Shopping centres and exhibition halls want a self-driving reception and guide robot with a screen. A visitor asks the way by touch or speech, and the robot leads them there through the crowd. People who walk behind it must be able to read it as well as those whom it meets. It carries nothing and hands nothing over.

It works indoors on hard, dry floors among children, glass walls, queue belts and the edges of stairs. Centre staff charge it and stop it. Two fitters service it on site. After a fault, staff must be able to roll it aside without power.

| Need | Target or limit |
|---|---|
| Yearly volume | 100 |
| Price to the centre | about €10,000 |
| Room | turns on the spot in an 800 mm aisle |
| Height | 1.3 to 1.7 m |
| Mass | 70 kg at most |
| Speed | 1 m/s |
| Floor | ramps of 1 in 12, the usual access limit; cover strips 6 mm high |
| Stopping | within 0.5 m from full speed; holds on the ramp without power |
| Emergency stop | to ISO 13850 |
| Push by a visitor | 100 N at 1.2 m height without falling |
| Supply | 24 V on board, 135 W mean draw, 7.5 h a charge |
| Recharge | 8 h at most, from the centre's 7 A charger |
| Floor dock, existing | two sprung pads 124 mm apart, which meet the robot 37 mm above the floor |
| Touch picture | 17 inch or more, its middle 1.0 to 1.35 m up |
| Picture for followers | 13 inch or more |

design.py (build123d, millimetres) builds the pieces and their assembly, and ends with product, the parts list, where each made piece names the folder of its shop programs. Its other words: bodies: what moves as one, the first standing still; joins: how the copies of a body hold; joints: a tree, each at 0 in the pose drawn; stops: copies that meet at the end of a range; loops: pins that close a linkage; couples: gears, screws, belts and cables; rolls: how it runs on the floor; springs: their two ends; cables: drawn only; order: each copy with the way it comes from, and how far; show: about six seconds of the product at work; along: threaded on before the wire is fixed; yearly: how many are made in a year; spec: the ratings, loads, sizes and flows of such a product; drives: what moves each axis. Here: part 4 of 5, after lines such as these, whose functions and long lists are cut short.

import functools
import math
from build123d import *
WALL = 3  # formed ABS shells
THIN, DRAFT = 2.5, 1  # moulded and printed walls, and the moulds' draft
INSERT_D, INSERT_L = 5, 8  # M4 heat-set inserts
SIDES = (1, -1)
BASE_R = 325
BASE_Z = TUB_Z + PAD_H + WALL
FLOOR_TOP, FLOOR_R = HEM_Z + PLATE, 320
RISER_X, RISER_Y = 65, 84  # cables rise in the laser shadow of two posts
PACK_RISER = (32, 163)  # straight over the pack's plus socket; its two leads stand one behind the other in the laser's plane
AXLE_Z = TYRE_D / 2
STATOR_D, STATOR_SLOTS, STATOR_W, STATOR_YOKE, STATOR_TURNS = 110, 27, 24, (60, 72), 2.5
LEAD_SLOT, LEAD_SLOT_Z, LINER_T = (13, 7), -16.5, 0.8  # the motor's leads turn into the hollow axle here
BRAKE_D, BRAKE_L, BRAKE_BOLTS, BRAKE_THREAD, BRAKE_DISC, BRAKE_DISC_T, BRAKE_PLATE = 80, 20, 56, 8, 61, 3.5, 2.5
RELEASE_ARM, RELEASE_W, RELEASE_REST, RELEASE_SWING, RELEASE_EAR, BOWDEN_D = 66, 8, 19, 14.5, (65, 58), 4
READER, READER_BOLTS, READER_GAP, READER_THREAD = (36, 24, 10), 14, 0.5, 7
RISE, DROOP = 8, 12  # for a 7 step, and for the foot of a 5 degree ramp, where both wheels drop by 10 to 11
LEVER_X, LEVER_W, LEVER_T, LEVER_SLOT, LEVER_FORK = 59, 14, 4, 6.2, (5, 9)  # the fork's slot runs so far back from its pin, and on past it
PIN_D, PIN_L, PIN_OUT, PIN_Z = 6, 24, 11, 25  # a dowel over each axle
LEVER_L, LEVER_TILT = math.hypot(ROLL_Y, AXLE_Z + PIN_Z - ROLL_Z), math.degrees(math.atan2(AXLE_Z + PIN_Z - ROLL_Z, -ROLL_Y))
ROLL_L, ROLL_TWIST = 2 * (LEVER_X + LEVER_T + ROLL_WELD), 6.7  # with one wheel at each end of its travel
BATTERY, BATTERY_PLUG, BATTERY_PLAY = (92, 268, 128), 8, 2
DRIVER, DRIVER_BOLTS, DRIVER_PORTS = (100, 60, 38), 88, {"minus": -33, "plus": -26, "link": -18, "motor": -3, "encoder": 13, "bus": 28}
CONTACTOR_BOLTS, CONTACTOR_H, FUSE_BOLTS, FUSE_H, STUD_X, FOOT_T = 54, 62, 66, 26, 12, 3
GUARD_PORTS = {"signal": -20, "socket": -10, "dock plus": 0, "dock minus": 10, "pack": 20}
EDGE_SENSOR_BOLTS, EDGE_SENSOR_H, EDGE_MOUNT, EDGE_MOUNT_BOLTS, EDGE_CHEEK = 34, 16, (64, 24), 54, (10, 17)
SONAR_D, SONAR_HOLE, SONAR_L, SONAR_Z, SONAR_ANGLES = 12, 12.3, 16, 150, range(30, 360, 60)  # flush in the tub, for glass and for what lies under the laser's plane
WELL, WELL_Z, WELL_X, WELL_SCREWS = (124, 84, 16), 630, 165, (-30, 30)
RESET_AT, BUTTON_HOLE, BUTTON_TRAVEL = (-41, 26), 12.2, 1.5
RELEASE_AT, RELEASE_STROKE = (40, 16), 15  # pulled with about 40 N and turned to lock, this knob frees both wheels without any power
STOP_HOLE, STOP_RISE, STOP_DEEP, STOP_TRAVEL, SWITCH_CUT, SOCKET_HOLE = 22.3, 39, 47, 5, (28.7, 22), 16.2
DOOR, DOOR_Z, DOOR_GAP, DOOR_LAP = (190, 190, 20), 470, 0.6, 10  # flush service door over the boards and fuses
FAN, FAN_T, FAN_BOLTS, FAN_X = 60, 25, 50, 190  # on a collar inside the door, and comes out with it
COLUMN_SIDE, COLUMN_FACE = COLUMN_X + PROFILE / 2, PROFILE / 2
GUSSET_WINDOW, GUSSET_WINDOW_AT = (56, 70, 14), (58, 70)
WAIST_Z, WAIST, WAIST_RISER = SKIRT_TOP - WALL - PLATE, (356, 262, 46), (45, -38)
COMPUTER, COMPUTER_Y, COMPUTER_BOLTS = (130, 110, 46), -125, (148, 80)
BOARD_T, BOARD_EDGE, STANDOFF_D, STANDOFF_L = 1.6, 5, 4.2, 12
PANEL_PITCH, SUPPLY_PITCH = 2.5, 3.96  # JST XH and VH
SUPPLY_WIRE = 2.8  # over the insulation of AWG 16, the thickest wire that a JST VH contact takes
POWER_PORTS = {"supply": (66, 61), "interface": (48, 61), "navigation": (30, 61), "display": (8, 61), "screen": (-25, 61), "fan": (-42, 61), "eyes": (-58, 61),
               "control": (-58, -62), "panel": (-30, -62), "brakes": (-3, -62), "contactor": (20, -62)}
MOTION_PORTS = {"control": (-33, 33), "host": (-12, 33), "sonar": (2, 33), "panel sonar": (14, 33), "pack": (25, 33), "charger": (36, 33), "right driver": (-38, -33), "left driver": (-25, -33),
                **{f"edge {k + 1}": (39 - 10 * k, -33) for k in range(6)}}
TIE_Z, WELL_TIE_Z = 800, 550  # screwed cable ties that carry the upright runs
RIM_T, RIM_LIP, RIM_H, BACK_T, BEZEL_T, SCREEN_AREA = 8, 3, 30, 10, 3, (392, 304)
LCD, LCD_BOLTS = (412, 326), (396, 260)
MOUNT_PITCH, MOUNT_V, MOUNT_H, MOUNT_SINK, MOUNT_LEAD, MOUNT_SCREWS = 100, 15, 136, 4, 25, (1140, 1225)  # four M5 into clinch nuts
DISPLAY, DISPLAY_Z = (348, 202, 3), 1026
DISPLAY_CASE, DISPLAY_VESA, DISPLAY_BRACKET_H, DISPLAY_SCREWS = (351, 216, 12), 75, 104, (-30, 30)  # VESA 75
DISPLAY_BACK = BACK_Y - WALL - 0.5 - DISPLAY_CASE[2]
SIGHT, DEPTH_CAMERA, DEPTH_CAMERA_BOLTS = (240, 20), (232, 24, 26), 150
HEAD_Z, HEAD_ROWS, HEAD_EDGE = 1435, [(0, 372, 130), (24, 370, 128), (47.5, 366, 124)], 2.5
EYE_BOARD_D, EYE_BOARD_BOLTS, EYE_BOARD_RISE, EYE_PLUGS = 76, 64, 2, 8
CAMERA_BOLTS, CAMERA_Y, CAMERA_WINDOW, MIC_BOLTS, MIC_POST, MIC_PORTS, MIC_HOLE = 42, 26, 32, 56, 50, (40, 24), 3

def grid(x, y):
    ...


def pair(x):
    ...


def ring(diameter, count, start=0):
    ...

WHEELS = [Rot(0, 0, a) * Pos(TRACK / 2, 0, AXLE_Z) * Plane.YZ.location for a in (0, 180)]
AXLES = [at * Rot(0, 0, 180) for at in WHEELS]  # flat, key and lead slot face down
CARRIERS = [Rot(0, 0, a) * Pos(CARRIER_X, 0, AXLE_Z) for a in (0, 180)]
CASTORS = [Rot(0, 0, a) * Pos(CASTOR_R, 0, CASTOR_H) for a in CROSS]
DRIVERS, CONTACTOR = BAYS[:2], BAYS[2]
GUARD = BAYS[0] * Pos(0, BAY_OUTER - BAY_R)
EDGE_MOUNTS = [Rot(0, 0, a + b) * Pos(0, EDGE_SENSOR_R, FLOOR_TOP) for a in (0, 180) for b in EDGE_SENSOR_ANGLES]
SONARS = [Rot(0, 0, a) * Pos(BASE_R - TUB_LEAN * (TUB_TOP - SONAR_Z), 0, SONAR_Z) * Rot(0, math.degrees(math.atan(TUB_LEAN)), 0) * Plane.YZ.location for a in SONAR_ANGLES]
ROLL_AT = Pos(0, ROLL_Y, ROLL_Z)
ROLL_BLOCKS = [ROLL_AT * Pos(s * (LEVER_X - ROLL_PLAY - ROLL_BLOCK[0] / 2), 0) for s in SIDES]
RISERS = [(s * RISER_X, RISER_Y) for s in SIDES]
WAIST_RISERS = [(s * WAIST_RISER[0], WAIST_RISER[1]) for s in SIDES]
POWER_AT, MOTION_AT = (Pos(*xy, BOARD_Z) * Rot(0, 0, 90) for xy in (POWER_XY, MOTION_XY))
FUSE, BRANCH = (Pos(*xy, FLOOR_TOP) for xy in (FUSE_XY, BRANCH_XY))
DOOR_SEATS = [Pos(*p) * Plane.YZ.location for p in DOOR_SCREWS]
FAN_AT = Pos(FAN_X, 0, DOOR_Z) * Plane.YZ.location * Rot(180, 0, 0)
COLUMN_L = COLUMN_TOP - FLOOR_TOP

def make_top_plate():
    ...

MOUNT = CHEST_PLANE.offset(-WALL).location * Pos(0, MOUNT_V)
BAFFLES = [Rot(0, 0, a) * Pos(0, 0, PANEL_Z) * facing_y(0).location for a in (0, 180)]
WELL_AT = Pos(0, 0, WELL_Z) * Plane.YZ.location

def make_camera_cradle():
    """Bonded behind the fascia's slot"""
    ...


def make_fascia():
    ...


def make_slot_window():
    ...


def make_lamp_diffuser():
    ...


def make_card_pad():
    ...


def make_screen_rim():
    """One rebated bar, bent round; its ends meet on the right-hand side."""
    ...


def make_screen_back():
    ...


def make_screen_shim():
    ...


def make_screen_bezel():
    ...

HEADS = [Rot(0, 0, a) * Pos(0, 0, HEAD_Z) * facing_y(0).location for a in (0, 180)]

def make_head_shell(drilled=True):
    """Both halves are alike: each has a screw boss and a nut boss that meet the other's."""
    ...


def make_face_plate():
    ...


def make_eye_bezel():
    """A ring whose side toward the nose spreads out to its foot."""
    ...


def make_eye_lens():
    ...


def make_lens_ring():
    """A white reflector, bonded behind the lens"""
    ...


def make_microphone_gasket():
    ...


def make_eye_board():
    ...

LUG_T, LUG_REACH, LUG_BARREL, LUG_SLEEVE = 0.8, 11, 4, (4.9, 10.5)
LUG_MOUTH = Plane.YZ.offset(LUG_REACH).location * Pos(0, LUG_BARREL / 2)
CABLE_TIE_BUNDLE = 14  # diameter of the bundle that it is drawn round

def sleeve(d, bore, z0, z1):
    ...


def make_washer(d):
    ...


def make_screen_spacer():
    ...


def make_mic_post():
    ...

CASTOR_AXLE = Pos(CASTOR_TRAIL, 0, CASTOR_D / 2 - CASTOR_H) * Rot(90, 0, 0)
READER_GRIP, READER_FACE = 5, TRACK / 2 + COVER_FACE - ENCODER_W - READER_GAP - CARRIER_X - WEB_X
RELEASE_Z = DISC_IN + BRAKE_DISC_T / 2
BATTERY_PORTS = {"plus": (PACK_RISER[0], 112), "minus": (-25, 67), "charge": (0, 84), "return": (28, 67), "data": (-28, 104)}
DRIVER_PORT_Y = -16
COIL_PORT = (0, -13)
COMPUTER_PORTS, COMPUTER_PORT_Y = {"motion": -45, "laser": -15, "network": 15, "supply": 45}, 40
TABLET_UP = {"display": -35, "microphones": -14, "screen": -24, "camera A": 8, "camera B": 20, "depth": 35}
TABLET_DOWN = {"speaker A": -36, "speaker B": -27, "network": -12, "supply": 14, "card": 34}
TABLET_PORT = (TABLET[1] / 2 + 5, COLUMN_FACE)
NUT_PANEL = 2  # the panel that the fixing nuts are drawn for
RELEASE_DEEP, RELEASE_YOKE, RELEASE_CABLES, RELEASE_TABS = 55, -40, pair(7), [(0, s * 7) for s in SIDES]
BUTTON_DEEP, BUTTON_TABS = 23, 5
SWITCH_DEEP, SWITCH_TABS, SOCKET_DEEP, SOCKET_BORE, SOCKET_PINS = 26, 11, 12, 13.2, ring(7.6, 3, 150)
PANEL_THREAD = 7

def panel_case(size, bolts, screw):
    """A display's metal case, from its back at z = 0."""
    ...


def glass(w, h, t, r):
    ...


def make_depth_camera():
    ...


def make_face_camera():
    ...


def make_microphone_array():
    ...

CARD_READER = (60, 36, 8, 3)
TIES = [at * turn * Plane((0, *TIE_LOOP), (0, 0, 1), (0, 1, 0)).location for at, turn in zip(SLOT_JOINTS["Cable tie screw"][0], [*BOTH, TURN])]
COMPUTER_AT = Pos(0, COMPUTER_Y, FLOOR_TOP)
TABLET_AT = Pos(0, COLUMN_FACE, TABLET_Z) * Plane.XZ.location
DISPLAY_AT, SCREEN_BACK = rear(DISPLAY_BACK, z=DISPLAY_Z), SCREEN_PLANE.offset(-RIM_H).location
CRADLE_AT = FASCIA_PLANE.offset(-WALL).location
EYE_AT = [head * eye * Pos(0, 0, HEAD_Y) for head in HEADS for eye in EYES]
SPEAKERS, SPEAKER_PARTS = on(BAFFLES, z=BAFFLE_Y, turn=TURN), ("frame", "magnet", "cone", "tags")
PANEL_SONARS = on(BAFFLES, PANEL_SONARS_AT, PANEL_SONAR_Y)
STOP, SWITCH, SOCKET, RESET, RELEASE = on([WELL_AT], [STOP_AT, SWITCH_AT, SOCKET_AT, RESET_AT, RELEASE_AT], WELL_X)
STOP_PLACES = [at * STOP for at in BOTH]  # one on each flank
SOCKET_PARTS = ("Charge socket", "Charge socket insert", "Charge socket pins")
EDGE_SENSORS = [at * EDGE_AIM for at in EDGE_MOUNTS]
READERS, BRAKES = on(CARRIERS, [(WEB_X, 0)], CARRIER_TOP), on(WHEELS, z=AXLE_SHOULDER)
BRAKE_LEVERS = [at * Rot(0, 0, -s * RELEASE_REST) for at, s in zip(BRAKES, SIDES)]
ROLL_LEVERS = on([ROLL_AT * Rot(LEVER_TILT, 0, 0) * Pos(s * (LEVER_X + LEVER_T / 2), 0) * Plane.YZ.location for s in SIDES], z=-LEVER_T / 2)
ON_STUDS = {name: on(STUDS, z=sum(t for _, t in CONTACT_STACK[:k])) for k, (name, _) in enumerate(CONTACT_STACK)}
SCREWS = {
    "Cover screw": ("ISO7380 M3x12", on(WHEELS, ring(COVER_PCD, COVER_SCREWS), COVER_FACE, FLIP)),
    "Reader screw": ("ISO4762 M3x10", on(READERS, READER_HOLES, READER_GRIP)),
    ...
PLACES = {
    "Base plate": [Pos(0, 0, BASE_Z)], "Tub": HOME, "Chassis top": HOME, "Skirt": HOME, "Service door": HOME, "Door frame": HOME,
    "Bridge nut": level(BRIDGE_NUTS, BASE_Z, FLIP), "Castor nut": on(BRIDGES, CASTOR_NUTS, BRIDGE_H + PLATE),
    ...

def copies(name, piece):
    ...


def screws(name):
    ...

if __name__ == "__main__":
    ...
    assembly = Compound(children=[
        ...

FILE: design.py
        *copies("Insert", sleeve(INSERT_D, 4, -INSERT_L, 0)),  # Insert
        *copies("Camera cradle", make_camera_cradle()),  # Camera cradle
        *copies("Depth camera", make_depth_camera()),  # Depth camera
        *copies("Fascia", make_fascia()),  # Fascia
        *copies("Slot window", make_slot_window()),  # Slot window
        *copies("Lamp diffuser", make_lamp_diffuser()),  # Lamp diffuser
        *copies("Card pad", make_card_pad()),  # Card pad
        *copies("Card reader", glass(*CARD_READER)),  # Card reader
        *copies("Screen back", make_screen_back()),  # Screen back
        *copies("Screen shim", make_screen_shim()),  # Screen shim
        *copies("Screen spacer", make_screen_spacer()),  # Screen spacer
        *copies("Screen washer", make_washer(5)),  # Screen washer
        *copies("Screen case", panel_case((*LCD, RIM_H - BEZEL_T), LCD_BOLTS, 3)),  # Screen case
        *copies("Screen rim", make_screen_rim()),  # Screen rim
        *copies("Screen glass", glass(*SCREEN_AREA, BEZEL_T, 0.5)),  # Screen glass
        *copies("Screen bezel", make_screen_bezel()),  # Screen bezel
        *copies("Top plate", make_top_plate()),  # Top plate
        *copies("Microphone post", make_mic_post()),  # Microphone post
        *copies("Microphone array", make_microphone_array()),  # Microphone array
        *copies("Microphone gasket", make_microphone_gasket()),  # Microphone gasket
        *copies("Head shell", make_head_shell()),  # Head shell
        *copies("Face camera", make_face_camera()),  # Face camera
        *copies("Face plate", make_face_plate()),  # Face plate
        *copies("Eye board", make_eye_board()),  # Eye board
        *copies("Eye bezel", make_eye_bezel()),  # Eye bezel
        *copies("Lens ring", make_lens_ring()),  # Lens ring
        *copies("Eye lens", make_eye_lens()),  # Eye lens
        *screws("Cover screw"),  # Cover screw
        *screws("Reader screw"),  # Reader screw
        *screws("Brake screw"),  # Brake screw
        *screws("Axle set screw"),  # Axle set screw
        *screws("Castor screw"),  # Castor screw
        *screws("Bridge screw"),  # Bridge screw
        *screws("Guide foot screw"),  # Guide foot screw
        *screws("Guide top screw"),  # Guide top screw
        *screws("Post screw"),  # Post screw
        *screws("Strap screw"),  # Strap screw
        *screws("Bay screw"),  # Bay screw
        *screws("Roll bearing screw"),  # Roll bearing screw
        *screws("Edge sensor screw"),  # Edge sensor screw
        *screws("Edge mount screw"),  # Edge mount screw
        *screws("Scanner screw"),  # Scanner screw
        *screws("Chassis top screw"),  # Chassis top screw
        *screws("Tub screw"),  # Tub screw
        *screws("Tie bolt"),  # Tie bolt
        *screws("Column foot screw"),  # Column foot screw
        *screws("Column top screw"),  # Column top screw
        *screws("Computer screw"),  # Computer screw
        *screws("Fan screw"),  # Fan screw
        *screws("Board screw"),  # Board screw
        *screws("Waist plate screw"),  # Waist plate screw
        *screws("Band screw"),  # Band screw
        *screws("Door screw"),  # Door screw
        *screws("Tray screw"),  # Tray screw
        *screws("Skid screw"),  # Skid screw
        *screws("Main fuse screw"),  # Main fuse screw
        *screws("Branch fuse screw"),  # Branch fuse screw
        *screws("Cable tie screw"),  # Cable tie screw
        *screws("Speaker screw"),  # Speaker screw
        *screws("Interface screw"),  # Interface screw
        *screws("Display screw"),  # Display screw
        *screws("Depth camera screw"),  # Depth camera screw
        *screws("Block screw"),  # Block screw
        *screws("Waist boss screw"),  # Waist boss screw
        *screws("Neck screw"),  # Neck screw
        *screws("Screen screw"),  # Screen screw
        *screws("Screen back screw"),  # Screen back screw
        *screws("Microphone screw"),  # Microphone screw
        *screws("Head tie screw"),  # Head tie screw
        *screws("Camera screw"),  # Camera screw
        *screws("Eye board screw"),  # Eye board screw
        *screws("Bezel screw"),  # Bezel screw
        *screws("Gusset screw"),  # Gusset screw
        *screws("Waist screw"),  # Waist screw
        *screws("Baffle screw"),  # Baffle screw
        *screws("Well screw"),  # Well screw
        *screws("Crossbar screw"),  # Crossbar screw
        *screws("Display bracket screw"),  # Display bracket screw
        *screws("Screen bracket screw"),  # Screen bracket screw
        *screws("Head screw"),  # Head screw
    ])


# ======== The product
def every(name, first=1, last=None):
    return [f"{name}-{k}" for k in range(first, (last or len(PLACES[name])) + 1)]


def share(name, k, of=2):
    """The copies that belong to the k-th of several like units."""
    n = len(PLACES[name]) // of
    return every(name, (k - 1) * n + 1, k * n)


def xyz(place, *point):
    return [round(v, 3) for v in (place * Pos(*point or (0, 0, 0))).position]


def axis(place, sign=1):
    return [round(sign * v, 4) + 0 for v in place.z_axis.direction]


def place_of(copy):
    name, _, k = copy.rpartition("-")
    return PLACES[name][int(k) - 1]


def fit(names, sign=1, travel=60):
    """Steps that bring copies in along their own z, or against it."""
    ways = {}
    for copy in every(names) if isinstance(names, str) else names:
        ways.setdefault(tuple(axis(place_of(copy), sign)), []).append(copy)
    return [{"put": group, "from": list(way), "travel": travel} for way, group in ways.items()]


def put(names, way=(0, 0, 1), travel=200):
    return [{"put": every(names) if isinstance(names, str) else names, "from": list(way), "travel": travel}]


def unit(name, first, steps, way, travel=300):
    """A group that is built aside on its first copies, and then put in."""
    return [{"group": name, "steps": [{"put": first}, *steps]}, *put([f"@{name}"], way, travel)]


def made(material, finish, **words):
    return {"material": material, "finish": finish, **words}


def bought(name, material, finish, grams, **words):
    return {"bought": name, "material": material, "finish": finish, "grams": grams, **words}


def thread(d, pitch, z0, z1, at=(0, 0), male=False):
    return {"male": male, "d": d, "pitch": pitch, "from": [*at, z0], "to": [*at, z1]}


STEEL, SHEET_AL, BAR_AL = "mild steel S235", "aluminium 5052-H32", "aluminium 6061-T6"
WHITE, SILVER, FRAME_BLACK = "#f2f3f5 paint", "#b4bac8 paint", "#30343a paint"
CASTOR = "swivel castor, top plate 80 x 72, 75 x 36 rubber, ball bearings, 60 kg"
MOTOR = "frameless outer-rotor brushless motor kit 124 x 24, 24 V 150 W, 5 N m, Hall sensors"
ENCODER = "magnetic encoder ring and reader 120, bore 104, 4096 steps"
BRAKE = "spring-applied holding brake 80 x 20, 5 N m, 24 V, 12 W to lift and 3 W to hold, with a hand release for a cable"
RELEASE_NAME = "pull knob for two Bowden cables, 22 mm panel mount, 15 stroke, turn to lock, with position switch and two lined cables"
LUG = "crimp ring terminal M6, blue, 1.5-2.5 mm2"
BUTTON = "panel push button 12 mm, momentary, flush, 2 A"
STOP_BUTTON = "emergency stop button 22 mm, 40 mm head, twist release, 2 NC"
CHARGE_SOCKET = "GX aviation connector, 16 mm panel socket, 3 pins, 125 V, 7 A"
SPEAKER, FAN_NAME = "full-range loudspeaker 78 x 78 x 34, 4 ohm, 10 W", "axial fan 60 x 60 x 25, 24 V 2 W, 38 m3/h"
SCREEN_NAME, DISPLAY_NAME = "19.5 inch 4:3 open-frame touch display, 12 V 22 W", "15.6 inch open-frame display, VESA 75, 12 V 10 W"

MADE = {
    **{name: made("ABS", WHITE) for name in ("Tub", "Skirt", "Torso shell A", "Torso shell B")},
    "Chassis top": made("ABS", "#1c1c1e plastic"), "Screen back": made("ABS", "#1c1c1e plastic"),
    **{name: made(STEEL, FRAME_BLACK) for name in ("Base plate", "Castor bridge")},
    **{name: made(STEEL, "zinc steel") for name in ("Battery tray", "Battery strap", "Gusset", "Waist angle", "Display bracket", "Screen bracket")},
    **{name: made(SHEET_AL, "aluminium") for name in ("Deck plate", "Skirt floor", "Waist plate", "Lower crossbar", "Upper crossbar", "Top plate", "Screen shim", "Speaker grille")},
    **{name: made(BAR_AL, "aluminium") for name in ("Hub drum", "Hub cover", "Wheel carrier", "Deck post", "Slit post")},
    "Axle": made("steel C45", "blackened steel"), "Guide post": made("steel C45", "ground steel"), "Skid": made("acetal (POM)", "black plastic"),
    "Wheel spring": made("spring steel", "steel"), **{name: made("rubber", "black rubber") for name in ("Bump washer", "Lifting pad")},
    "Roll bar": made("alloy steel 42CrMo4", "blackened steel"), "Roll lever": made(STEEL, "blackened steel"),
    "Charge contact": made("brass C360", "nickel"), "Contact insulator": made("acetal (POM)", "white plastic"),
    "Upright": made("aluminium 6063-T6", "aluminium"), "Screen rim": made("aluminium 6063-T6", "#aab0c0 anodised aluminium"),
    "Eye bezel": made(BAR_AL, "#b4bac8 anodised aluminium"),
    "Band": made("PA12", SILVER), "Service door": made("PA12", WHITE), "Service well": made("PA12", "#f0c419 paint"), "Stop well": made("PA12", "#f0c419 paint"),
    **{name: made("ABS", "#242426 plastic") for name in ("Speaker baffle", "Speaker lid")},
    "Door frame": made("ABS", "white plastic"), "Head shell": made("ABS", "#f2f3f5 plastic"), **{name: made("foam", "black foam") for name in ("Battery pad", "Microphone gasket")},
    **{name: made("PA12", "white plastic") for name in ("Shell block", "Waist boss", "Neck boss", "Neck pillar", "Camera cradle", "Lens ring", "Lead liner", "Lead bush", "Edge sensor mount", "Roll bearing")},
    "Laser window": made("acrylic", "#626365 plastic"), "Face plate": made("acrylic", "#262626 plastic"), "Eye lens": made("acrylic", "#0a8ff0 plastic"),
    "Fascia": made("acrylic", "#6fc2d2 plastic"), "Slot window": made("acrylic", "#080808 plastic"), "Lamp diffuser": made("acrylic", "#ffffff plastic"),
    "Card pad": made("acrylic", "#6c6e70 plastic"), "Screen bezel": made("acrylic", "#141414 plastic"), "Grille cloth": made("fabric", "#8a8a8a fabric"),
    **{name: made("FR4", "green") for name in ("Power board", "Motion board", "Eye board")},
}
BOUGHT = {
    "Castor plate": bought(CASTOR, "zinc steel", "zinc steel", 165), "Castor fork": bought(CASTOR, "zinc steel", "blackened steel", 170),
    "Castor wheel": bought(CASTOR, "rubber", "black rubber", 150),
    "Stator core": bought(MOTOR, "electrical steel", "steel", 720), "Stator winding": bought(MOTOR, "copper", "copper", 380),
    "Magnet ring": bought(MOTOR, "steel and neodymium magnets", "nickel", 440),
    "Tyre": bought("solid polyurethane tyre 170 x 44, bore 140, non-marking", "polyurethane", "#808284 rubber", 350),
    "Encoder ring": bought(ENCODER, "mild steel", "blackened steel", 40), "Encoder reader": bought(ENCODER, "zinc", "blue plastic", 25),
    "Brake body": bought(BRAKE, "mild steel", "zinc steel", 570, threads=[thread(4, 0.7, 0, BRAKE_THREAD, at) for at in pair(BRAKE_BOLTS)]),
    "Brake disc": bought(BRAKE, "steel with friction linings", "dark grey plastic", 25), "Brake lever": bought(BRAKE, "mild steel", "zinc steel", 8),
    "Release body": bought(RELEASE_NAME, "zinc alloy", "nickel", 75, threads=[thread(22, 1.5, -13, -0.5, male=True)]), "Release knob": bought(RELEASE_NAME, "zinc alloy", "blue paint", 40),
    "Release nut": bought(RELEASE_NAME, "pa6", "grey plastic", 4, threads=[thread(22, 1.5, -NUT_PANEL - 6, -NUT_PANEL)]),
    "Axle circlip": bought("shaft circlip DIN 471 16 x 1, groove 15.2 x 1.1", "spring steel", "blackened spring steel", 0.756, flexible=True), "Roll pin": {"bought": f"ISO2338 {PIN_D}x{PIN_L}"},
    "Bearing inner ring": {"bought": "BEARING 6003"}, "Bearing outer ring": {"bought": "BEARING 6003"},
    "Axle key": bought("parallel key DIN6885 A 6 x 6 x 14, steel C45", "steel C45", "steel", 3.6),
    "Guide bush": bought("sealed linear ball bush LM12UU, 12 x 21 x 30, 410 N", "bearing steel", "ground steel", 32),
    "Battery": bought("lithium battery pack 24 V 50 Ah with management board, RS485 and a 10 A fuse behind its charge socket", "lithium cells in an ABS case", "#1f6fc4 plastic", 6400),
    "Motor driver": bought("brushless servo driver 24 V, 10 A rated, 20 A peak, RS485 and enable input", "aluminium", "black anodised aluminium", 230),
    "Contactor": bought("DC contactor 50 A, 24 V 3 W coil", "pa66", "grey plastic", 150),
    "Main fuse": bought("battery circuit breaker 30 A 48 V, resettable fuse and isolating switch in one, surface mount", "pa66", "red plastic", 60),
    "Branch fuse": bought("bolt-down fuse 10 A 32 V in its holder", "pa66", "red plastic", 45),
    "Charge guard": bought("two-input blocking diode module 36 V 10 A with its 10 A fuse and a charger-present output", "aluminium", "black anodised aluminium", 60),
    "Screen spacer": bought("aluminium round spacer M5 x 10, plain, outside 10", "aluminium", "plain aluminium", 1.52),
    "Screen washer": bought("large or penny washer ISO7093 M5, 15 x 1, zinc steel", "mild steel", "zinc steel", 1.2),
    "Block washer": bought("large or penny washer ISO7093 M4, 12 x 1, zinc steel", "mild steel", "zinc steel", 0.8),
    "Cable tie": bought(f"nylon tie 4.8 x 200 with M5 screw eye, closed on a bundle of {CABLE_TIE_BUNDLE}", "pa66", "natural white nylon", 1.53),
    "Bridge nut": {"bought": "CLINCH M6"}, "Castor nut": {"bought": "CLINCH M6"},
    "Edge sensor": bought("time-of-flight range sensor, 0.2 to 8 m, 250 Hz, 5 V 0.35 W, switching output", "ABS", "black plastic", 6),
    "Laser scanner": bought("laser scanner, 360 degrees, 25 m, 5 V 2.5 W", "PC", "black plastic", 190),
    "Sonar": bought("ultrasonic sensor 12 mm, flush, bus type, 5 V", "aluminium", WHITE, 5),
    "Contact washer": {"bought": "ISO7089 M6"}, "Lug washer": {"bought": "ISO7089 M6"}, "Stud nut": {"bought": "ISO4032 M6"},
    "Spring washer": bought("spring lock washer M6, DIN 127 B, 6.1 x 11.8 x 1.6", "zinc steel", "zinc steel", 0.855),
    "Contact lug": bought(LUG, "copper, tinned", "tin", 1.06), "Contact lug sleeve": bought(LUG, "pvc", "blue plastic", 0.09),
    "Contact nut": {"bought": "ISO7040 M6"}, "Clinch nut": {"bought": "CLINCH M5"}, "Standoff": {"bought": f"STANDOFF M3x{STANDOFF_L}"}, "Insert": {"bought": f"INSERT M4x{INSERT_L}"},
    "Slot nut": bought("slot nut with spring ball for profile 30, slot 8, M5, steel", "mild steel", "zinc steel", 12, threads=[thread(5, 0.8, 1.6, -5.8)]),
    "Grommet": bought("push-in rubber grommet for a 35 mm hole, bore 28, 4 mm panel", "rubber", "black rubber", 6),
    "Lead grommet": bought("push-in rubber grommet for a 16 mm hole, bore 12, 4 mm panel", "rubber", "black rubber", 1.2),
    "Window trim": bought("rubber edge trim, channel strip for 2 mm sheet, cut to length", "rubber", "black rubber", 4),
    "Navigation computer": bought("fanless navigation computer with wireless LAN, 12 V 25 W", "aluminium", "dark grey anodised aluminium", 850),
    "Interface computer": bought("interface computer with 2 x 10 W amplifier, 19 to 30 V, 42 W with the amplifier and its USB loads", "aluminium", "blue anodised aluminium", 320),
    "Fan frame": bought(FAN_NAME, "pbt, glass-filled", "black plastic", 38), "Fan rotor": bought(FAN_NAME, "pbt, glass-filled", "dark grey plastic", 26),
    "Fan guard": bought("wire finger guard 60 mm", "mild steel", "nickel", 8),
    "Speaker frame": bought(SPEAKER, "zinc steel", "zinc steel", 112), "Speaker cone": bought(SPEAKER, "paper", "black paper", 3, flexible=True),
    "Speaker magnet": bought(SPEAKER, "hard ferrite", "black ferrite", 62), "Speaker tags": bought(SPEAKER, "tinned brass on fibre board", "tin", 0.52),
    "Stop button body": bought(STOP_BUTTON, "pa6", "black plastic", 14, threads=[thread(22, 1.5, -13, -0.5, male=True)]),
    "Stop button nut": bought(STOP_BUTTON, "pa6", "grey plastic", 4, threads=[thread(22, 1.5, -NUT_PANEL - 6, -NUT_PANEL)]),
    "Stop button head": bought(STOP_BUTTON, "pa6", "red plastic", 14), "Stop button contacts": bought(STOP_BUTTON, "pa6", "grey plastic", 28),
    "Push button body": bought(BUTTON, "stainless steel 304", "stainless steel", 5, threads=[thread(12, 0.75, 0, -12, male=True)]),
    "Push button head": bought(BUTTON, "stainless steel 304", "stainless steel", 0.8),
    "Push button nut": bought(BUTTON, "nickel brass", "nickel", 1.1, threads=[thread(12, 0.75, -NUT_PANEL, -NUT_PANEL - 3)]),
    "Main switch": bought("rectangular rocker switch 31 x 25, cut-out 28.5 x 22, 2-pole, 16 A", "pa66", "black plastic", 14),
    "Charge socket": bought(CHARGE_SOCKET, "zinc alloy, nickel plated", "nickel", 9.6, threads=[thread(16, 1, 0, 11.5, male=True)]),
    "Charge socket insert": bought(CHARGE_SOCKET, "phenolic", "black plastic", 1.2), "Charge socket pins": bought(CHARGE_SOCKET, "brass, silver plated", "brass", 1.36),
    "Charge socket nut": bought(CHARGE_SOCKET, "brass, nickel plated", "nickel", 1.4, threads=[thread(16, 1, NUT_PANEL, NUT_PANEL + 2)]),
    "Display case": bought(DISPLAY_NAME, "zinc steel", "zinc steel", 850, threads=[thread(4, 0.7, 0, PANEL_THREAD, at) for at in grid(DISPLAY_VESA, DISPLAY_VESA)]),
    "Display glass": bought(DISPLAY_NAME, "glass", "#868788 paint", 350),
    "Screen case": bought(SCREEN_NAME, "zinc steel", "zinc steel", 2100, threads=[thread(3, 0.5, 0, PANEL_THREAD, at) for at in grid(*LCD_BOLTS)]),
    "Screen glass": bought(SCREEN_NAME, "glass", "#d8dcee paint", 850),
    "Depth camera": bought("depth camera with two fill lamps, USB 5 V 3 W", "ABS", "black plastic", 210, threads=[thread(3, 0.5, 0, PANEL_THREAD, at) for at in pair(DEPTH_CAMERA_BOLTS)]),
    "Face camera": bought("camera module 2 MP with cone pinhole lens, USB 5 V", "FR4", "black plastic", 14),
    "Microphone array": bought("four-microphone array, USB 5 V", "FR4", "green", 22),
    "Microphone post": bought("male-female hexagon standoff M3 x 50 + 6, 5.5 across flats, brass", "brass", "brass", 11,
                              threads=[thread(3, 0.5, 0, -6, male=True), thread(3, 0.5, MIC_POST, MIC_POST - 6)]),
    "Card reader": bought("contactless card reader module 13.56 MHz, USB 5 V", "ABS", "black plastic", 20),
    "Waist cap": bought("hole plug 13 mm, domed head 16.5, panel 0.8 to 3.2", "pa66", "#a4a6a9 plastic", 0.65),
    "Neck cap": bought("hole plug 16 mm, domed head 20, panel 0.8 to 3.2", "pa66", "#dcdee2 plastic", 0.86),
    **{name: {"bought": kind} for name, (kind, _) in SCREWS.items()},
    "Screen back screw": {"bought": SCREWS["Screen back screw"][0], "finish": "blackened steel"},
}

# ---- Bodies and joints
HANDS = ("right", "left")
BODIES = {"frame": ["Base plate-1"], "stop button": ["Stop button head-1"], "second stop button": ["Stop button head-2"], "reset button": ["Push button head-1"], "release knob": ["Release knob-1"],
          "right roll lever": ["Roll lever-1", "Roll bar-1"], "left roll lever": ["Roll lever-2"]}
# A stop button latches when pushed and is twisted to let go; only its push is a joint
JOINTS = [{"name": name, "type": "slide", "on": "frame", "moves": name, "at": xyz(at, 0, 0, STOP_RISE), "axis": axis(at, -1), "range": [0, STOP_TRAVEL],
           "holds_by": [f"Stop button head-{k}", f"Stop button body-{k}"]} for k, (name, at) in enumerate(zip(("stop button", "second stop button"), STOP_PLACES), 1)]
# The release knob is turned to lock it when pulled; only its pull is a joint
JOINTS += [{"name": "reset button", "type": "slide", "on": "frame", "moves": "reset button", "at": xyz(RESET), "axis": axis(RESET, -1), "range": [0, BUTTON_TRAVEL],
            "holds_by": ["Push button head-1", "Push button body-1"]},
           {"name": "brake release", "type": "slide", "on": "frame", "moves": "release knob", "at": xyz(RELEASE), "axis": axis(RELEASE), "range": [0, RELEASE_STROKE],
            "holds_by": ["Release knob-1", "Release body-1"]}]
STOPS, LOOPS, COUPLES = [], [], []
for k, hand in enumerate(HANDS, 1):
    BODIES[f"{hand} carrier"] = [c for name in ("Wheel carrier", "Guide bush", "Axle", "Axle key", "Lead liner", "Lead bush", "Axle set screw", "Stator core", "Stator winding", "Bearing inner ring", "Encoder reader", "Reader screw",
                                               "Brake body", "Brake screw", "Axle circlip", "Roll pin") for c in share(name, k)]
    BODIES[f"{hand} wheel"] = [c for name in ("Hub drum", "Hub cover", "Cover screw", "Magnet ring", "Tyre", "Bearing outer ring", "Encoder ring", "Brake disc") for c in share(name, k)]
    JOINTS += [{"name": f"{hand} suspension", "type": "slide", "on": "frame", "moves": f"{hand} carrier", "at": xyz(CARRIERS[k - 1]), "axis": [0, 0, 1], "range": [-DROOP, RISE], "holds_by": "load"},
               {"name": f"{hand} wheel", "type": "hinge", "on": f"{hand} carrier", "moves": f"{hand} wheel", "at": xyz(WHEELS[k - 1]), "axis": [1, 0, 0]},
               {"name": f"{hand} brake lever", "type": "hinge", "on": f"{hand} carrier", "moves": f"{hand} brake lever", "at": xyz(BRAKES[k - 1], 0, 0, RELEASE_Z), "axis": [-1, 0, 0]}]
    BODIES[f"{hand} brake lever"] = [f"Brake lever-{k}"]
    COUPLES += [{"follows": f"{hand} brake lever", "drive": "brake release", "ratio": round(RELEASE_SWING / RELEASE_STROKE, 3), "cable": True}]
    LOOPS += [{"between": [f"{hand} roll lever", f"{hand} carrier"], "type": "slot", "at": xyz(ROLL_LEVERS[k - 1], LEVER_L, 0, LEVER_T / 2), "axis": [1, 0, 0],
               "along": [round(v, 4) for v in ROLL_LEVERS[k - 1].x_axis.direction]}]
    STOPS += [{"joint": f"{hand} suspension", "at": RISE, "between": [f"Wheel carrier-{k}", share("Guide post", k)[0]]},
              {"joint": f"{hand} suspension", "at": -DROOP, "between": [f"Wheel carrier-{k}", share("Bump washer", k)[0]]}]
JOINTS += [{"name": "roll bar", "type": "hinge", "on": "frame", "moves": "right roll lever", "at": xyz(ROLL_BLOCKS[0]), "axis": [1, 0, 0]},
           {"name": "roll bar twist", "type": "hinge", "on": "right roll lever", "moves": "left roll lever", "at": xyz(ROLL_AT), "axis": [1, 0, 0], "range": [-ROLL_TWIST, ROLL_TWIST],
            "flexes": "Roll bar-1"}]
CASTOR_NAMES = ("right castor", "rear castor", "left castor", "front castor")
for k, (name, at) in enumerate(zip(CASTOR_NAMES, CASTORS), 1):
    BODIES[f"{name} fork"], BODIES[f"{name} wheel"] = [f"Castor fork-{k}"], [f"Castor wheel-{k}"]
    JOINTS += [{"name": f"{name} swivel", "type": "hinge", "on": "frame", "moves": f"{name} fork", "at": xyz(at), "axis": [0, 0, 1]},
               {"name": f"{name} wheel", "type": "hinge", "on": f"{name} fork", "moves": f"{name} wheel", "at": xyz(at * CASTOR_AXLE), "axis": axis(at * CASTOR_AXLE, -1)}]


def joined(first, second, how):
    """Joins each copy of one piece to the copy of another that it belongs to."""
    many, few = (every(n) if isinstance(n, str) else n for n in (first, second))
    return [[copy, few[k * len(few) // len(many)], how] for k, copy in enumerate(many)]


TUB_SONARS, BAFFLE_SONARS = every("Sonar", 1, len(SONARS)), every("Sonar", len(SONARS) + 1)
# Glue is methacrylate on blocks, bosses, speaker lids and the door frame, epoxy in the hubs, silicone in the eyes and foam tape on the rest;
# that of the face plates and speaker grilles peels off, for the screws behind them. Its thickness isn't drawn
# Blocks, bosses and the cradle are bonded in a fixture that locates on the shell's rim and openings.
# The bearings' outer rings have retaining compound besides their press, against creep in the warm aluminium
JOINS = [join for row in [
    ("Stator core", "Axle", "press"), ("Magnet ring", "Hub drum", "glue"), ("Tyre", "Hub drum", "glue"), ("Encoder ring", "Hub cover", "glue"),
    (["Bearing outer ring-1", "Bearing outer ring-3"], "Hub drum", "press"), (["Bearing outer ring-2", "Bearing outer ring-4"], "Hub cover", "press"),
    ("Guide bush", "Wheel carrier", "glue"), ("Bump washer", "Base plate", "glue"), ("Laser window", "Chassis top", "glue"),
    (TUB_SONARS, "Tub", "glue"), (BAFFLE_SONARS, "Speaker baffle", "glue"), ("Lifting pad", "Skirt floor", "glue"), ("Roll lever", "Roll bar", "weld"), ("Roll pin", "Wheel carrier", "press"),
    ("Axle circlip", "Axle", "snap"),
    ("Standoff", "Skirt floor", "press"), ("Clinch nut", "Screen bracket", "press"), ("Main switch", "Service well", "snap"), ("Charge socket insert", "Charge socket", "press"),
    ("Speaker lid", "Speaker baffle", "glue"), ("Speaker grille", "Speaker baffle", "glue"), ("Grille cloth", "Speaker grille", "glue"), ("Microphone gasket", "Microphone array", "glue"),
    ("Insert", [*every("Shell block"), "Neck pillar-1", *every("Head shell"), *["Door frame-1"] * len(DOOR_SEATS), *["Service door-1"] * 4], "press"),
    ("Bridge nut", "Base plate", "press"), ("Castor nut", "Castor bridge", "press"), ("Lead liner", "Axle", "glue"), ("Lead bush", "Axle", "glue"),
    ("Battery pad", "Battery strap", "glue"), ("Door frame", "Skirt", "glue"), ("Eye lens", "Eye bezel", "glue"), ("Lens ring", "Eye lens", "glue"),
    *[(name, "Torso shell B", "glue") for name in ("Shell block", "Neck boss", "Camera cradle", "Fascia", "Slot window", "Lamp diffuser", "Card pad", "Card reader")],
    ("Waist boss", "Torso shell A", "glue"), ("Neck pillar", "Torso shell A", "glue"), ("Waist cap", "Torso shell A", "snap"), ("Neck cap", "Torso shell B", "snap"),
    ("Screen shim", "Screen back", "glue"), ("Screen bezel", "Screen case", "glue"), ("Face plate", "Head shell", "glue"),
] for join in joined(*row)]


# ---- Order of assembly
def wheel_unit(k):
    def of(*names):
        return [c for name in names for c in share(name, k)]
    out, inward = axis(WHEELS[k - 1]), axis(WHEELS[k - 1], -1)
    outer, inner = zip(of("Bearing inner ring"), of("Bearing outer ring"))
    rotor = unit(f"rotor {k}", of("Hub drum"), put(list(outer), inward) + put(of("Magnet ring"), inward) + put(of("Tyre"), out), out)
    cover = unit(f"cover {k}", of("Hub cover"), put(list(inner), out) + put(of("Encoder ring"), inward), inward)
    motor = unit(f"hub motor {k}", of("Axle"), put(of("Axle key", "Lead liner"), BELOW) + put(of("Lead bush"), inward) + put(of("Stator core", "Stator winding"), out)
                 + rotor + cover + fit(of("Cover screw")) + put(of("Brake body", "Brake disc", "Brake lever"), inward), out)
    bushes = of("Guide bush")
    return unit(f"wheel unit {k}", of("Wheel carrier"), put(of("Roll pin"), inward) + fit(bushes[:2], travel=120) + fit(bushes[2:]) + fit(of("Encoder reader")) + fit(of("Reader screw")) + motor
                + put(of("Axle circlip"), inward) + fit(of("Brake screw")) + fit(of("Axle set screw")), ABOVE)


def castor_unit(k):
    return unit(f"castor {k}", [f"Castor bridge-{k}"], fit(share("Castor nut", k, 4)) + put([f"Castor {part}-{k}" for part in ("plate", "fork", "wheel")], (0, 0, -1)) + fit(share("Castor screw", k, 4), travel=120), (0, 0, 1))


def strap_unit(k):
    return unit(f"strap {k}", [f"Battery strap-{k}"], fit([f"Battery pad-{k}"], -1, 120), (0, 0, 1))


def edge_unit(k):
    return unit(f"edge sensor {k}", [f"Edge sensor mount-{k}"], fit([f"Edge sensor-{k}"]) + fit(share("Edge sensor screw", k, len(EDGE_MOUNTS))), ABOVE, COLUMN_L + 20)


def grille_unit(k):
    return unit(f"grille {k}", [f"Speaker grille-{k}"], fit([f"Grille cloth-{k}"]), axis(BAFFLES[k - 1]))


def speaker_unit(k):
    way = axis(BAFFLES[k - 1])
    return unit(f"speaker {k}", [f"Speaker baffle-{k}"], put([f"Speaker {part}-{k}" for part in SPEAKER_PARTS], way) + fit(share("Speaker screw", k))
                + fit(BAFFLE_SONARS[2 * k - 2:2 * k]) + fit([f"Speaker lid-{k}"], -1, 120), way)


def head_half(k):
    return unit(f"head half {k}", [f"Head shell-{k}"], fit([f"Insert-{5 + k}"]) + fit([f"Face camera-{k}"], -1) + fit(share("Camera screw", k))
                + fit(share("Eye board", k)) + fit(share("Eye board screw", k)), axis(HEADS[k - 1]))


def face(k):
    eyes = [step for n in (2 * k - 1, 2 * k) for step in unit(f"eye {n}", [f"Eye bezel-{n}"], fit([f"Eye lens-{n}"], -1) + fit([f"Lens ring-{n}"], -1), axis(HEADS[k - 1]))]
    return unit(f"face {k}", [f"Face plate-{k}"], eyes + fit(share("Bezel screw", k)), axis(HEADS[k - 1]))


def stop_button(k):
    return (put([f"Stop button body-{k}", f"Stop button head-{k}"], axis(STOP_PLACES[k - 1])) + fit([f"Stop button nut-{k}"], -1, 90)
            + fit([f"Stop button contacts-{k}"], -1, 90))


def each(steps, count=2):
    return [step for k in range(1, count + 1) for step in steps(k)]


# Service: the door comes off with the fan, and opens on the breaker that isolates the pack, on the branch fuse, and on both boards and their fuses;
# the skirt panels open on the computer and the laser scanner. For work below, two bars go through the slit under the lifting pads, and two people set them on trestles;
# the last two steps of the order are done there too. The axles' set screws are then reached through the tub's slots. With the tub off, drivers, contactor and the
# battery's plugs lie open, and the battery drops out on its tray, by four screws; that bares each axle's circlip and the brakes' screws.
# With a castor bridge off too, a hub motor and its brake come out sideways.
TO_A, TO_B, ABOVE, BELOW, OUTWARD = (0, -1, 0), (0, 1, 0), (0, 0, 1), (0, 0, -1), axis(SCREEN_BACK)
ORDER = [
    {"put": ["Base plate-1"]}, *fit("Bridge nut"),
    *each(castor_unit, 4), *fit("Bridge screw", travel=120),
    *put("Bump washer"), *each(wheel_unit), *put("Guide post"), *fit("Guide foot screw"), *put("Deck post"), *fit("Post screw"),
    {"group": "anti-roll bar", "steps": [{"put": ["Roll bar-1"]}, *put(["Roll lever-1"], (1, 0, 0), 30), *put(["Roll lever-2"], (-1, 0, 0), 30), *fit("Roll bearing", travel=30)]},
    {"put": ["@anti-roll bar"], "turn": {"at": [0, 0, AXLE_Z + PIN_Z], "axis": [1, 0, 0], "angle": -round(90 + LEVER_TILT, 1)}, "from": list(ABOVE), "travel": 80},
    *fit("Roll bearing screw", travel=160),
    *fit("Contact insulator", -1, 160), *put("Charge contact", BELOW), *put("Contact washer"), *put("Stud nut"), *put(every("Contact lug") + every("Contact lug sleeve")),
    *put("Lug washer"), *put("Spring washer"), *put("Contact nut"),
    *put("Skid", BELOW), *fit("Skid screw", travel=160),
    *put([*every("Motor driver"), "Contactor-1", "Charge guard-1"]), *fit("Bay screw", travel=160),
    *put("Wheel spring"), *unit("deck", ["Deck plate-1"], fit([*every("Grommet", 1, 2), "Lead grommet-1"]), ABOVE), *fit("Guide top screw"),
    *put("Laser scanner"), *fit("Scanner screw"), *put("Chassis top"), *fit("Chassis top screw"),
    *put("Laser window"), *put("Slit post"),
    *unit("column", ["Skirt floor-1"], [
        *fit("Standoff", -1), *fit([*every("Grommet", 3, 4), "Lead grommet-2"]), *fit("Lifting pad"), *put("Upright"), *fit("Column foot screw"), *put("Slot nut", travel=COLUMN_L + 20),
        *put("Gusset", travel=COLUMN_L + 20), *fit("Gusset screw", travel=260), {"put": every("Window trim"), "in_place": "wound"},
        *put(["Power board-1", "Motion board-1", "Navigation computer-1", "Main fuse-1", "Branch fuse-1"], travel=COLUMN_L + 20), *each(edge_unit, len(EDGE_MOUNTS)),
        *fit("Board screw"), *fit("Computer screw"), *fit("Main fuse screw"), *fit("Branch fuse screw"), *fit("Edge mount screw")], ABOVE),
    *fit("Tie bolt", travel=120), *put(["Cable tie-3"], (1, 0, 0)), *fit(["Cable tie screw-3"]),
    *unit("waist", ["Waist plate-1"], fit(every("Grommet", 5, 6)) + fit("Waist angle") + fit("Waist plate screw"), ABOVE, 800), *fit("Waist screw", travel=260),
    *unit("skirt", ["Skirt-1"], [{"group": "door frame", "steps": [{"put": ["Door frame-1"]}, *fit(every("Insert", 8, 11))]},
                                 {"put": ["@door frame"], "path": [[-WAIST[0] / 2, 0, 0], [0, 0, -DOOR_Z]]}], ABOVE, 1250),
    *put("Band", travel=750), *fit("Band screw"),
    *unit("door", ["Service door-1"], fit(every("Insert", 12)) + fit(["Fan frame-1", "Fan rotor-1"]) + fit("Fan guard") + fit("Fan screw"), axis(WELL_AT)), *fit("Door screw", travel=160),
    *put(every("Cable tie", 1, 2), TO_A), *fit(every("Cable tie screw", 1, 2)),
    *each(speaker_unit), *fit("Baffle screw", travel=200), *each(grille_unit),
    *unit("service panel", ["Service well-1"], [
        *stop_button(1),
        *fit(every("Push button body") + every("Push button head"), travel=90), *fit("Push button nut", -1, 90),
        *fit(["Release body-1", "Release knob-1"], travel=120), *fit("Release nut", -1, 90),
        *fit("Main switch", travel=90), *fit([f"{name}-1" for name in SOCKET_PARTS], -1, 90), *fit("Charge socket nut")], axis(WELL_AT)),
    *unit("stop panel", ["Stop well-1"], stop_button(2), axis(WELL_AT, -1)), *fit("Well screw", travel=200),

    *unit("computer bar", ["Lower crossbar-1"], fit("Interface computer") + fit("Interface screw"), TO_B), *fit("Upper crossbar"), *fit("Crossbar screw"),
    *unit("display", ["Display case-1", "Display glass-1"], put("Display bracket", TO_A) + fit("Display screw", travel=160), TO_B), *fit("Display bracket screw", travel=120),
    *unit("screen mount", ["Screen bracket-1"], fit("Clinch nut", travel=160), TO_A), *fit("Screen bracket screw", travel=120),
    *put("Top plate"), *fit("Column top screw"), *fit("Microphone post"), *put("Microphone array"), *fit("Microphone screw"), *put("Microphone gasket"),
    *each(head_half), *fit("Head screw"), *fit("Head tie screw"), *each(face),
    *unit("shell B", ["Torso shell B-1"], [
        *[step for k, copy in enumerate(every("Shell block"), 1) for step in unit(f"block {k}", [copy], fit([f"Insert-{k}"]), TO_A, 100)],
        *fit("Neck boss", -1), *fit("Card reader", travel=120),
        *unit("depth camera", ["Camera cradle-1"], fit("Depth camera") + fit("Depth camera screw"), axis(CRADLE_AT, -1), 160),
        *fit("Fascia"), *fit("Slot window"), *fit("Lamp diffuser"), *fit("Card pad", travel=100)], TO_B), *fit("Block washer", travel=160), *fit("Block screw", travel=160),
    *unit("shell A", ["Torso shell A-1"], fit("Waist boss", -1, 100) + unit("neck pillar", ["Neck pillar-1"], fit(["Insert-5"]), TO_B, 100), TO_A),
    *fit("Waist boss screw", travel=160), *fit("Neck screw"), *fit("Waist cap"), *fit("Neck cap"),
    *unit("screen back", ["Screen back-1"], fit("Screen shim", -1), OUTWARD), *fit("Screen spacer"), *fit("Screen washer"), *fit("Screen screw"),
    *put(["Screen case-1", "Screen glass-1"], OUTWARD), *put("Screen rim", OUTWARD), *fit("Screen back screw"), *put("Screen bezel", OUTWARD),
    *unit("battery", ["Battery tray-1"], put("Battery") + each(strap_unit) + fit("Strap screw", travel=160), BELOW), *fit("Tray screw"),
    *unit("tub", ["Tub-1"], [{"put": [copy], "path": [axis(place_of(copy), -30), [0, 0, 80]]} for copy in TUB_SONARS], BELOW), *fit("Tub screw"),
]


# ---- Cables
def cable(d, finish, *corners, moving=(), last="frame", bend=3.2):
    """A run along straight lines, bent to so many diameters; moving: the bodies that carry its first points; last: the one that carries its end."""
    points = [Vector(*c) for c in corners]
    ways = [(b - a).normalized() for a, b in zip(points, points[1:])]
    marks = [(points[0], ways[0])]
    for corner, before, after in zip(points[1:], ways, ways[1:]):
        reach = max(bend * d * math.tan(math.radians(before.get_angle(after)) / 2), 2 * d)
        marks += [(corner - before * reach, before), (corner + after * reach, after)]
    marks.append((points[-1], ways[-1]))
    bodies = [*moving, *["frame"] * (len(marks) - len(moving) - 1), last]
    return {"d": d, "finish": finish, "through": [[body, [round(v, 2) for v in p], [round(v, 4) for v in way]] for body, (p, way) in zip(bodies, marks)]}


def twin(apart, *corners):
    """A red and a black wire side by side."""
    return [cable(1.5, colour, *[Vector(*c) + Vector(*apart) * s / 2 for c in corners]) for s, colour in zip(SIDES, (RED, BLACK))]


def rising(port, z, *over):
    """From a socket that looks up, to height z, and on at that height over the given points."""
    return [port, (*port[:2], z), *[(x, y, z) for x, y in over]]


def falling(z, port):
    return [(*port[:2], z), port]


def between(first, z, over, second):
    return rising(first, z, *over) + falling(z, second)


def power(port):
    return xyz(POWER_AT, *POWER_PORTS[port], BOARD_T)


def supply(sign):
    """The plus or minus pin of the power board's supply plug."""
    return xyz(POWER_AT * Pos(*POWER_PORTS["supply"]), -sign * SUPPLY_PITCH / 2, 0, BOARD_T)


def motion(port):
    return xyz(MOTION_AT, *MOTION_PORTS[port], BOARD_T)


def driver(k, port):
    return xyz(DRIVERS[k], DRIVER_PORTS[port], DRIVER_PORT_Y, DRIVER[2])


def computer(port):
    return xyz(COMPUTER_AT, COMPUTER_PORTS[port], COMPUTER_PORT_Y, COMPUTER[2])


def up_port(port):
    return xyz(TABLET_AT, TABLET_UP[port], *TABLET_PORT)


def tied(side, k, z):
    """From height z up the k-th of four lanes on that side, through the waist plate's grommet and the cable tie above it."""
    u, v = ring(CABLE_TIE_BUNDLE - 6, 4, 45)[k]
    x, y, _ = xyz(TIES[side])
    return [*[(WAIST_RISERS[side][0] + u, WAIST_RISERS[side][1] + v, h) for h in (z, WAIST_Z + 15)], *[(x + u, y + v, TIE_Z + h) for h in (-22, 22)]]


def from_below(port):
    end = xyz(TABLET_AT, TABLET_DOWN[port], -TABLET_PORT[0], TABLET_PORT[1])
    return [(*end[:2], TIE_Z + 85), end]


def lanes(centre, count):
    return [(centre[0] + x, centre[1] + y) for x, y in ring(17, count)]


RED, BLACK, GREY, BLUE, ORANGE = "red rubber", "black rubber", "grey rubber", "blue rubber", "orange rubber"
SIGNAL_LANES, POWER_UP = lanes(RISERS[1], 7), lanes((30, WAIST_RISER[1]), 4)
WINDOW_Y, WINDOW_Z = GUSSET_WINDOW_AT[0], FLOOR_TOP + GUSSET_WINDOW_AT[1]
LOW_TRAY, MID_TRAY, HIGH_TRAY, LOOP_X, DROP_X = 120, 145, 167, 52, WELL_X - 43  # heights of the runs under the deck, and places of the upright ones
CHARGE_LANE, SOCKET_END = (RISER_X + 4, RISER_Y + 6), xyz(SOCKET, *SOCKET_PINS[1], -THIN - SOCKET_DEEP)
BOWDEN_LANES, RETURN_LANE = [(RISER_X + 10, RISER_Y), SIGNAL_LANES[3]], (RISER_X + 4, RISER_Y - 6)
PACK_UP, PACK_DOWN = ((PACK_RISER[0], PACK_RISER[1] - 3 * s) for s in SIDES)
BRAKE_LANES, BOARD_TRAY = [(RISER_X - 4, RISER_Y - 8), SIGNAL_LANES[5]], WINDOW_Z - 16


def battery(port, out=0):
    x, z = BATTERY_PORTS[port]
    return x, BATTERY[1] / 2 + BATTERY_PLUG + out, BASE_Z + z


def from_battery(port, out, *over):
    """Straight out of one of the pack's sockets, and on at that height over the given points."""
    return [battery(port), battery(port, out), *[(x, y, battery(port)[2]) for x, y in over]]


def motor_leads(k):
    """Motor, encoder and brake; each leaves the carrier inboard, and has a loop for its travel."""
    s, at, body, lead = SIDES[k], AXLES[k], f"{HANDS[k]} carrier", LEAD_SLOT_Z + 3.5
    encoder, brake = xyz(READERS[k], READER_FACE - READER[0], 0, READER[2] / 2), xyz(BRAKES[k], s * 0.3 * BRAKE_D, 0.4 * BRAKE_D, 6)
    loop = [(s * LOOP_X, y, z) for y, z in ((0, AXLE_Z), (0, 160), (62, 160), (62, LOW_TRAY), (185, LOW_TRAY))]
    sag = [(s * (LOOP_X + 7), y, z) for y, z in ((0, encoder[2]), (55, 105), (110, LOW_TRAY + 10), (175, LOW_TRAY + 10))]
    z = BOARD_TRAY + 3.2 * k
    return [cable(5, ORANGE, xyz(at, 0, STATOR_YOKE[0] / 2, lead), xyz(at, 0, 0, lead), *loop, *falling(LOW_TRAY, driver(k, "motor")), moving=[body] * 5),
            cable(3, GREY, encoder, *sag, *falling(LOW_TRAY + 10, driver(k, "encoder")), moving=[body] * 3),
            cable(3, BLACK, *rising(brake, HIGH_TRAY - 2, (s * (LOOP_X + 14), brake[1]), BRAKE_LANES[k]), (*BRAKE_LANES[k], z), (COLUMN_SIDE + 15, WINDOW_Y, z),
                  *falling(z, power("brakes")), moving=[body] * 2)]


def bowden(k):
    """From a brake's lever through its ear, round a loop that takes up the wheel's travel, and up to the release knob; the bare wire is drawn as thick as its sheath"""
    s, hand, lane = SIDES[k], HANDS[k], BOWDEN_LANES[k]
    ear, yoke = xyz(BRAKES[k], s * RELEASE_EAR[0], RELEASE_EAR[1], RELEASE_Z), xyz(RELEASE, *RELEASE_CABLES[k], RELEASE_YOKE)
    loop = [(ear[0], 84, ear[2]), (s * 86, 148, ear[2]), (s * 84, 148, 84), (*lane, 84), (*lane, 380)]
    return cable(BOWDEN_D, BLACK, xyz(BRAKE_LEVERS[k], s * RELEASE_W / 2, RELEASE_ARM, RELEASE_Z), (ear[0], RELEASE_EAR[0] - 14, ear[2]), *loop, (45, yoke[1], 560), (45, *yoke[1:]), yoke,
                 moving=[f"{hand} brake lever", *[f"{hand} carrier"] * 3], last="release knob", bend=7)


def dock_lead(k, colour, z, port):
    mouth, out = (xyz(ON_STUDS["Contact lug"][k] * LUG_MOUTH, 0, 0, reach) for reach in (0, LUG_SLEEVE[1] + 12))
    return cable(3, colour, mouth, *rising(out, z, (out[0], 205), (110, 232)), *falling(z, guard(port)))


def edge_lead(k):
    port, out = (xyz(EDGE_SENSORS[k], 0, 0, EDGE_SENSOR_H + more) for more in (0, 25))
    return cable(2.5, GREY, port, out, (150, math.copysign(195, out[1]), BOARD_TRAY - 5), *falling(BOARD_TRAY - 5, motion(f"edge {k + 1}")))


def panel_lead(d, finish, pin, *way):
    """From a pin of the power board's panel plug, counted from its middle."""
    x, y, z = power("panel")
    lane = (150, 70 + PANEL_PITCH * pin)
    return cable(d, finish, *rising((x, y + PANEL_PITCH * pin, z), BOARD_TRAY + 8, lane), (*lane, 380), *way)


def to_motion_board(start, k, port):
    """Up the k-th lane of the signal riser, between the uprights and through the right gusset's front window."""
    z = WINDOW_Z + 3.2 * (k - 3)
    return start + [(*SIGNAL_LANES[k], start[-1][2]), *[(x, y, z) for x, y in (SIGNAL_LANES[k], (-42, 45), (-42, 10 - WINDOW_Y), (COLUMN_SIDE + 30, 10 - WINDOW_Y))], *falling(z, motion(port))]


def up_the_column(port, k, z):
    return rising(power(port), z, (COLUMN_SIDE + 10, -85)) + tied(0, k, z)


def guard(port):
    return xyz(GUARD, GUARD_PORTS[port], 0, FUSE_H)


def into_well(x, end):
    return [(x, end[1], WELL_Z - 120), (x, *end[1:]), end]


def to_main_switch(s):
    """Through the cable tie on the right upright."""
    x, y, z = xyz(TIES[2])
    tab = xyz(SWITCH, s * SWITCH_TABS / 2, 0, -SWITCH_DEEP)
    return [(x, y + 3 * s, z - 50), (x, y + 3 * s, z + 18), (COLUMN_SIDE + 22, *tab[1:]), tab]


def into_screen(x, start):
    bend = xyz(MOUNT, x, 0, -55)
    return [start, (x, bend[1], bend[2] - 42), bend, xyz(SCREEN_BACK, x, MOUNT_V, 0)]


def into_display(x, y, z):
    return [(x, y, z), (x, y, DISPLAY_Z), (x, DISPLAY_BACK, DISPLAY_Z)]


def eye_plug(k, upper, y=None):
    x, face_y, _ = xyz(EYE_AT[k], 0, 0, EYE_BOARD_RISE)
    return (x, math.copysign(y, face_y) if y else face_y, HEAD_Z + EYE_PLUGS / 2 * (1 if upper else -1))


def over_head(k):
    x, y, z = eye_plug(k, False, 21)
    return [(x, y, z + 30), (x, y, z), eye_plug(k, False)]


def sonar_plug(k, side, out=0):
    return xyz(SONARS[k % len(SONARS)], 2.5 * side, 0, -SONAR_L - out)


def sonar_link(k):
    """To the next sensor, taped along the tub's wall."""
    wall = [xyz(Rot(0, 0, SONAR_ANGLES[k % len(SONARS)] + a), BASE_R - 2 * WALL, 0, SONAR_Z) for a in (15, 30, 45)]
    return cable(2, GREY, sonar_plug(k, 1), sonar_plug(k, 1, 10), *wall, sonar_plug(k + 1, -1, 10), sonar_plug(k + 1, -1))


def panel_sonar(k, side):
    """From the plug of a sensor behind the cloth, back past the speaker's box."""
    return [xyz(PANEL_SONARS[k], 2.5 * side, 0, -SONAR_L - out) for out in (0, 55)]


# Rails: 24 V from the battery, by one lead of 160 mm in two grommets, to the main fuse, a 30 A breaker that also switches the whole robot off the pack.
#   From there through the contactor to the two motor drivers (10 A each at peak; 4 mm2, and 2.5 mm2 between them),
#   and 5.5 A by a 4 mm2 link to the 10 A branch fuse beside it, then through the main switch to the power board (AWG 16 from the switch, and back to the pack) and its 7.5 A fuse. Behind that,
#   fuses of 4 A to the interface computer (1.8 A with amplifier and USB loads), 0.5 A to the fan, and 2 A to the stop loop, contactor and brakes.
#   3 A each: 5 V from U1 to the eyes, the motion board and its sensors (1.5 A); 12 V from U2 to the large screen (1.8 A), from U3 to the second display (0.8 A),
#   and from U4 to the navigation computer and the laser (2.3 A).
#   7 A from the charge socket or the dock contacts, through the charge guard, to the pack's management board; the guard's diodes keep those bare contacts dead.
#   The guard tells the motion board of a charger, and the pack reports its charge and current on the sonars' bus.
# Motors and Hall sensors: each on its driver, by the orange lead through the hollow axle; encoders: on the same driver, by the grey lead;
#   brakes: on the power board, by the black lead. A MOSFET behind relay K3 switches them, so that no contact breaks their current; a diode and a 15 V suppressor
#   take the coils' energy, and the motion board reads K3's output to find a welded contact.
# Stop buttons: each has two NC contacts, in series with the other's by a four-core lead between them, whose return cores are joined to the board's lead at the first button.
#   They feed relay K1, which stays out until the reset button is pressed. K2 follows it, and holds only while the motion board sends pulses
#   and no charger's plug bridges the socket's third pin. Behind K2 hang the contactor's coil, the drivers' enable inputs and the brakes: a stop cuts all three,
#   and the brakes' springs stop the robot in 0.3 m from 1 m/s and hold it.
#   The release knob lifts them by two Bowden cables, with or without power; while it is out, its switch drops K2 as a charger's plug does.
#   The motion board closes the contactor once 22 ohm has charged the drivers, and won't start again if their supply stays up after a stop.
# Fan: 24 V from the power board; it blows out through the door. Drivers (RS485), ultrasonic sensors (a second RS485) and floor-edge sensors (an input each): on the motion board,
#   which has a TVS array at each RS485 plug, and reports to the navigation computer, as the laser does. Cameras, microphones, card reader, loudspeakers and both displays: on the interface computer.
# The motion board also cuts the drives when its gyro feels a knock or a driver's current shows a stall.
# Across both boards each series and pin count has one duty, so no plug fits another's socket; 24 V power is only in JST VH and XH, which the motion board doesn't have.
# A lead with several cores is one cable; the contactor's lead has a 2 A fuse in its core to the drivers' supply
CABLES = [
    cable(5, RED, battery("plus"), *rising((*PACK_UP, battery("plus")[2]), FLOOR_TOP + FUSE_H - 3), xyz(FUSE, -STUD_X, 0, FUSE_H - 3)),
    cable(5, RED, *rising(xyz(FUSE, STUD_X, 0, FUSE_H), WINDOW_Z - 10, PACK_DOWN), *[(x, y, MID_TRAY) for x, y in (PACK_DOWN, (-130, 240), (-235, 130), (-235, -175))],
          *falling(MID_TRAY, xyz(CONTACTOR, -STUD_X, 0, CONTACTOR_H))),
    cable(5, RED, *[xyz(at, s * STUD_X, 0, FUSE_H - 3) for at, s in zip((FUSE, BRANCH), SIDES)]),
    cable(5, RED, *between(xyz(CONTACTOR, STUD_X, 0, CONTACTOR_H), MID_TRAY, [(-210, -90), (-210, 80)], driver(1, "plus"))),
    cable(5, BLACK, *from_battery("minus", 34, (-105, 178), (-140, 215), (-205, 150)), *falling(battery("minus")[2], driver(1, "minus"))),
    cable(8, BLACK, *between(driver(1, "link"), MID_TRAY + 8, [(-100, 215), (90, 215)], driver(0, "plus"))),
    *motor_leads(0), *motor_leads(1), bowden(0), bowden(1),
    dock_lead(0, RED, MID_TRAY - 9, "dock plus"), dock_lead(1, BLACK, MID_TRAY - 5, "dock minus"),
    cable(5, BLACK, *rising(guard("pack"), battery("charge")[2], (0, 205)), battery("charge")),
    cable(5, BLACK, *rising(guard("socket"), HIGH_TRAY - 8, (75, 225), CHARGE_LANE), (*CHARGE_LANE, 470), (DROP_X + 11, 70, 470), (DROP_X + 11, SOCKET_END[1], 470), (DROP_X + 11, *SOCKET_END[1:]), SOCKET_END),
    cable(SUPPLY_WIRE, BLACK, *from_battery("return", 20, (RETURN_LANE[0], 162), RETURN_LANE), (*RETURN_LANE, WINDOW_Z - 10),
          *[(106, y, WINDOW_Z - 10) for y in (72, supply(-1)[1])], *falling(WINDOW_Z - 10, supply(-1))),
    cable(5, RED, *rising(xyz(BRANCH, STUD_X, 0, FUSE_H), WINDOW_Z + 20, (120, 130)), (120, 130, 400), *to_main_switch(1)),
    cable(SUPPLY_WIRE, RED, *rising(supply(1), 380), *to_main_switch(-1)),
    panel_lead(4, GREY, -1.5, *into_well(DROP_X + 3, xyz(STOP, 24, -12, DROP_X + 3 - WELL_X))[:2], xyz(STOP, 9.85, -12, DROP_X + 3 - WELL_X)),
    cable(4, GREY, *[xyz(STOP_PLACES[k], x, -12, DROP_X + 3 - WELL_X) for k, x in ((0, -9.85), (0, -24), (1, 24), (1, 9.85))]),
    *[panel_lead(1.5, colour, pin, *into_well(DROP_X - 5, xyz(RESET, *tab, -BUTTON_DEEP))) for colour, pin, tab in zip((BLACK, RED), (0, -1), pair(BUTTON_TABS))],
    *[panel_lead(1.5, colour, pin, (140, 75 + 2 * pin, 480), (COLUMN_SIDE + 7, 60 + 2 * pin, 560), (COLUMN_SIDE + 7, 60 + 2 * pin, end[2]), (COLUMN_SIDE + 7, *end[1:]), end)
      for colour, pin, end in zip((BLACK, GREY), (1, 2), (xyz(RELEASE, *tab, -RELEASE_DEEP - 5) for tab in RELEASE_TABS))],
    panel_lead(1.5, GREY, 2, *into_well(DROP_X + 5, xyz(SOCKET, *SOCKET_PINS[2], -THIN - SOCKET_DEEP))),
    cable(3, BLACK, *rising(power("contactor"), BOARD_TRAY, (COLUMN_SIDE + 15, WINDOW_Y + 8), (RISER_X - 7, RISER_Y)), (RISER_X - 7, RISER_Y, HIGH_TRAY + 5), (RISER_X - 7, -185, HIGH_TRAY + 5),
          *falling(HIGH_TRAY + 5, xyz(CONTACTOR, *COIL_PORT, CONTACTOR_H))),
    *twin((2, 2, 2), *rising(power("fan"), 340, xyz(FAN_AT, FAN / 2 + 15, 0, 4)[:2]), xyz(FAN_AT, FAN / 2 + 15, 0, 4), xyz(FAN_AT, FAN / 2, 0, 4)),
    cable(4, RED, *between(power("navigation"), WINDOW_Z + 22, [(COLUMN_SIDE + 40, -WINDOW_Y)], computer("supply"))),
    cable(3, GREY, *between(computer("motion"), WINDOW_Z + 15, [(0, -WINDOW_Y), (COLUMN_SIDE + 30, -WINDOW_Y)], motion("host"))),
    cable(4, GREY, *between(power("control"), BOARD_TRAY - 10, [], motion("control"))),
    *[cable(3, BLUE, *to_motion_board(rising(driver(k, "bus"), HIGH_TRAY - 7, *way), 1 + k, f"{hand} driver")) for k, (hand, way) in enumerate(zip(HANDS, ([(130, 185), (-60, 185)], [(-80, 170)])))],
    cable(2.5, BLUE, *to_motion_board(from_battery("data", 15, (SIGNAL_LANES[0][0], 157)), 0, "pack")),
    cable(2.5, GREY, *to_motion_board(rising(guard("signal"), HIGH_TRAY, (100, 195), (-60, 195)), 6, "charger")),
    *[edge_lead(k) for k in range(len(EDGE_SENSORS))],
    *[sonar_link(k) for k in range(3, 8)],
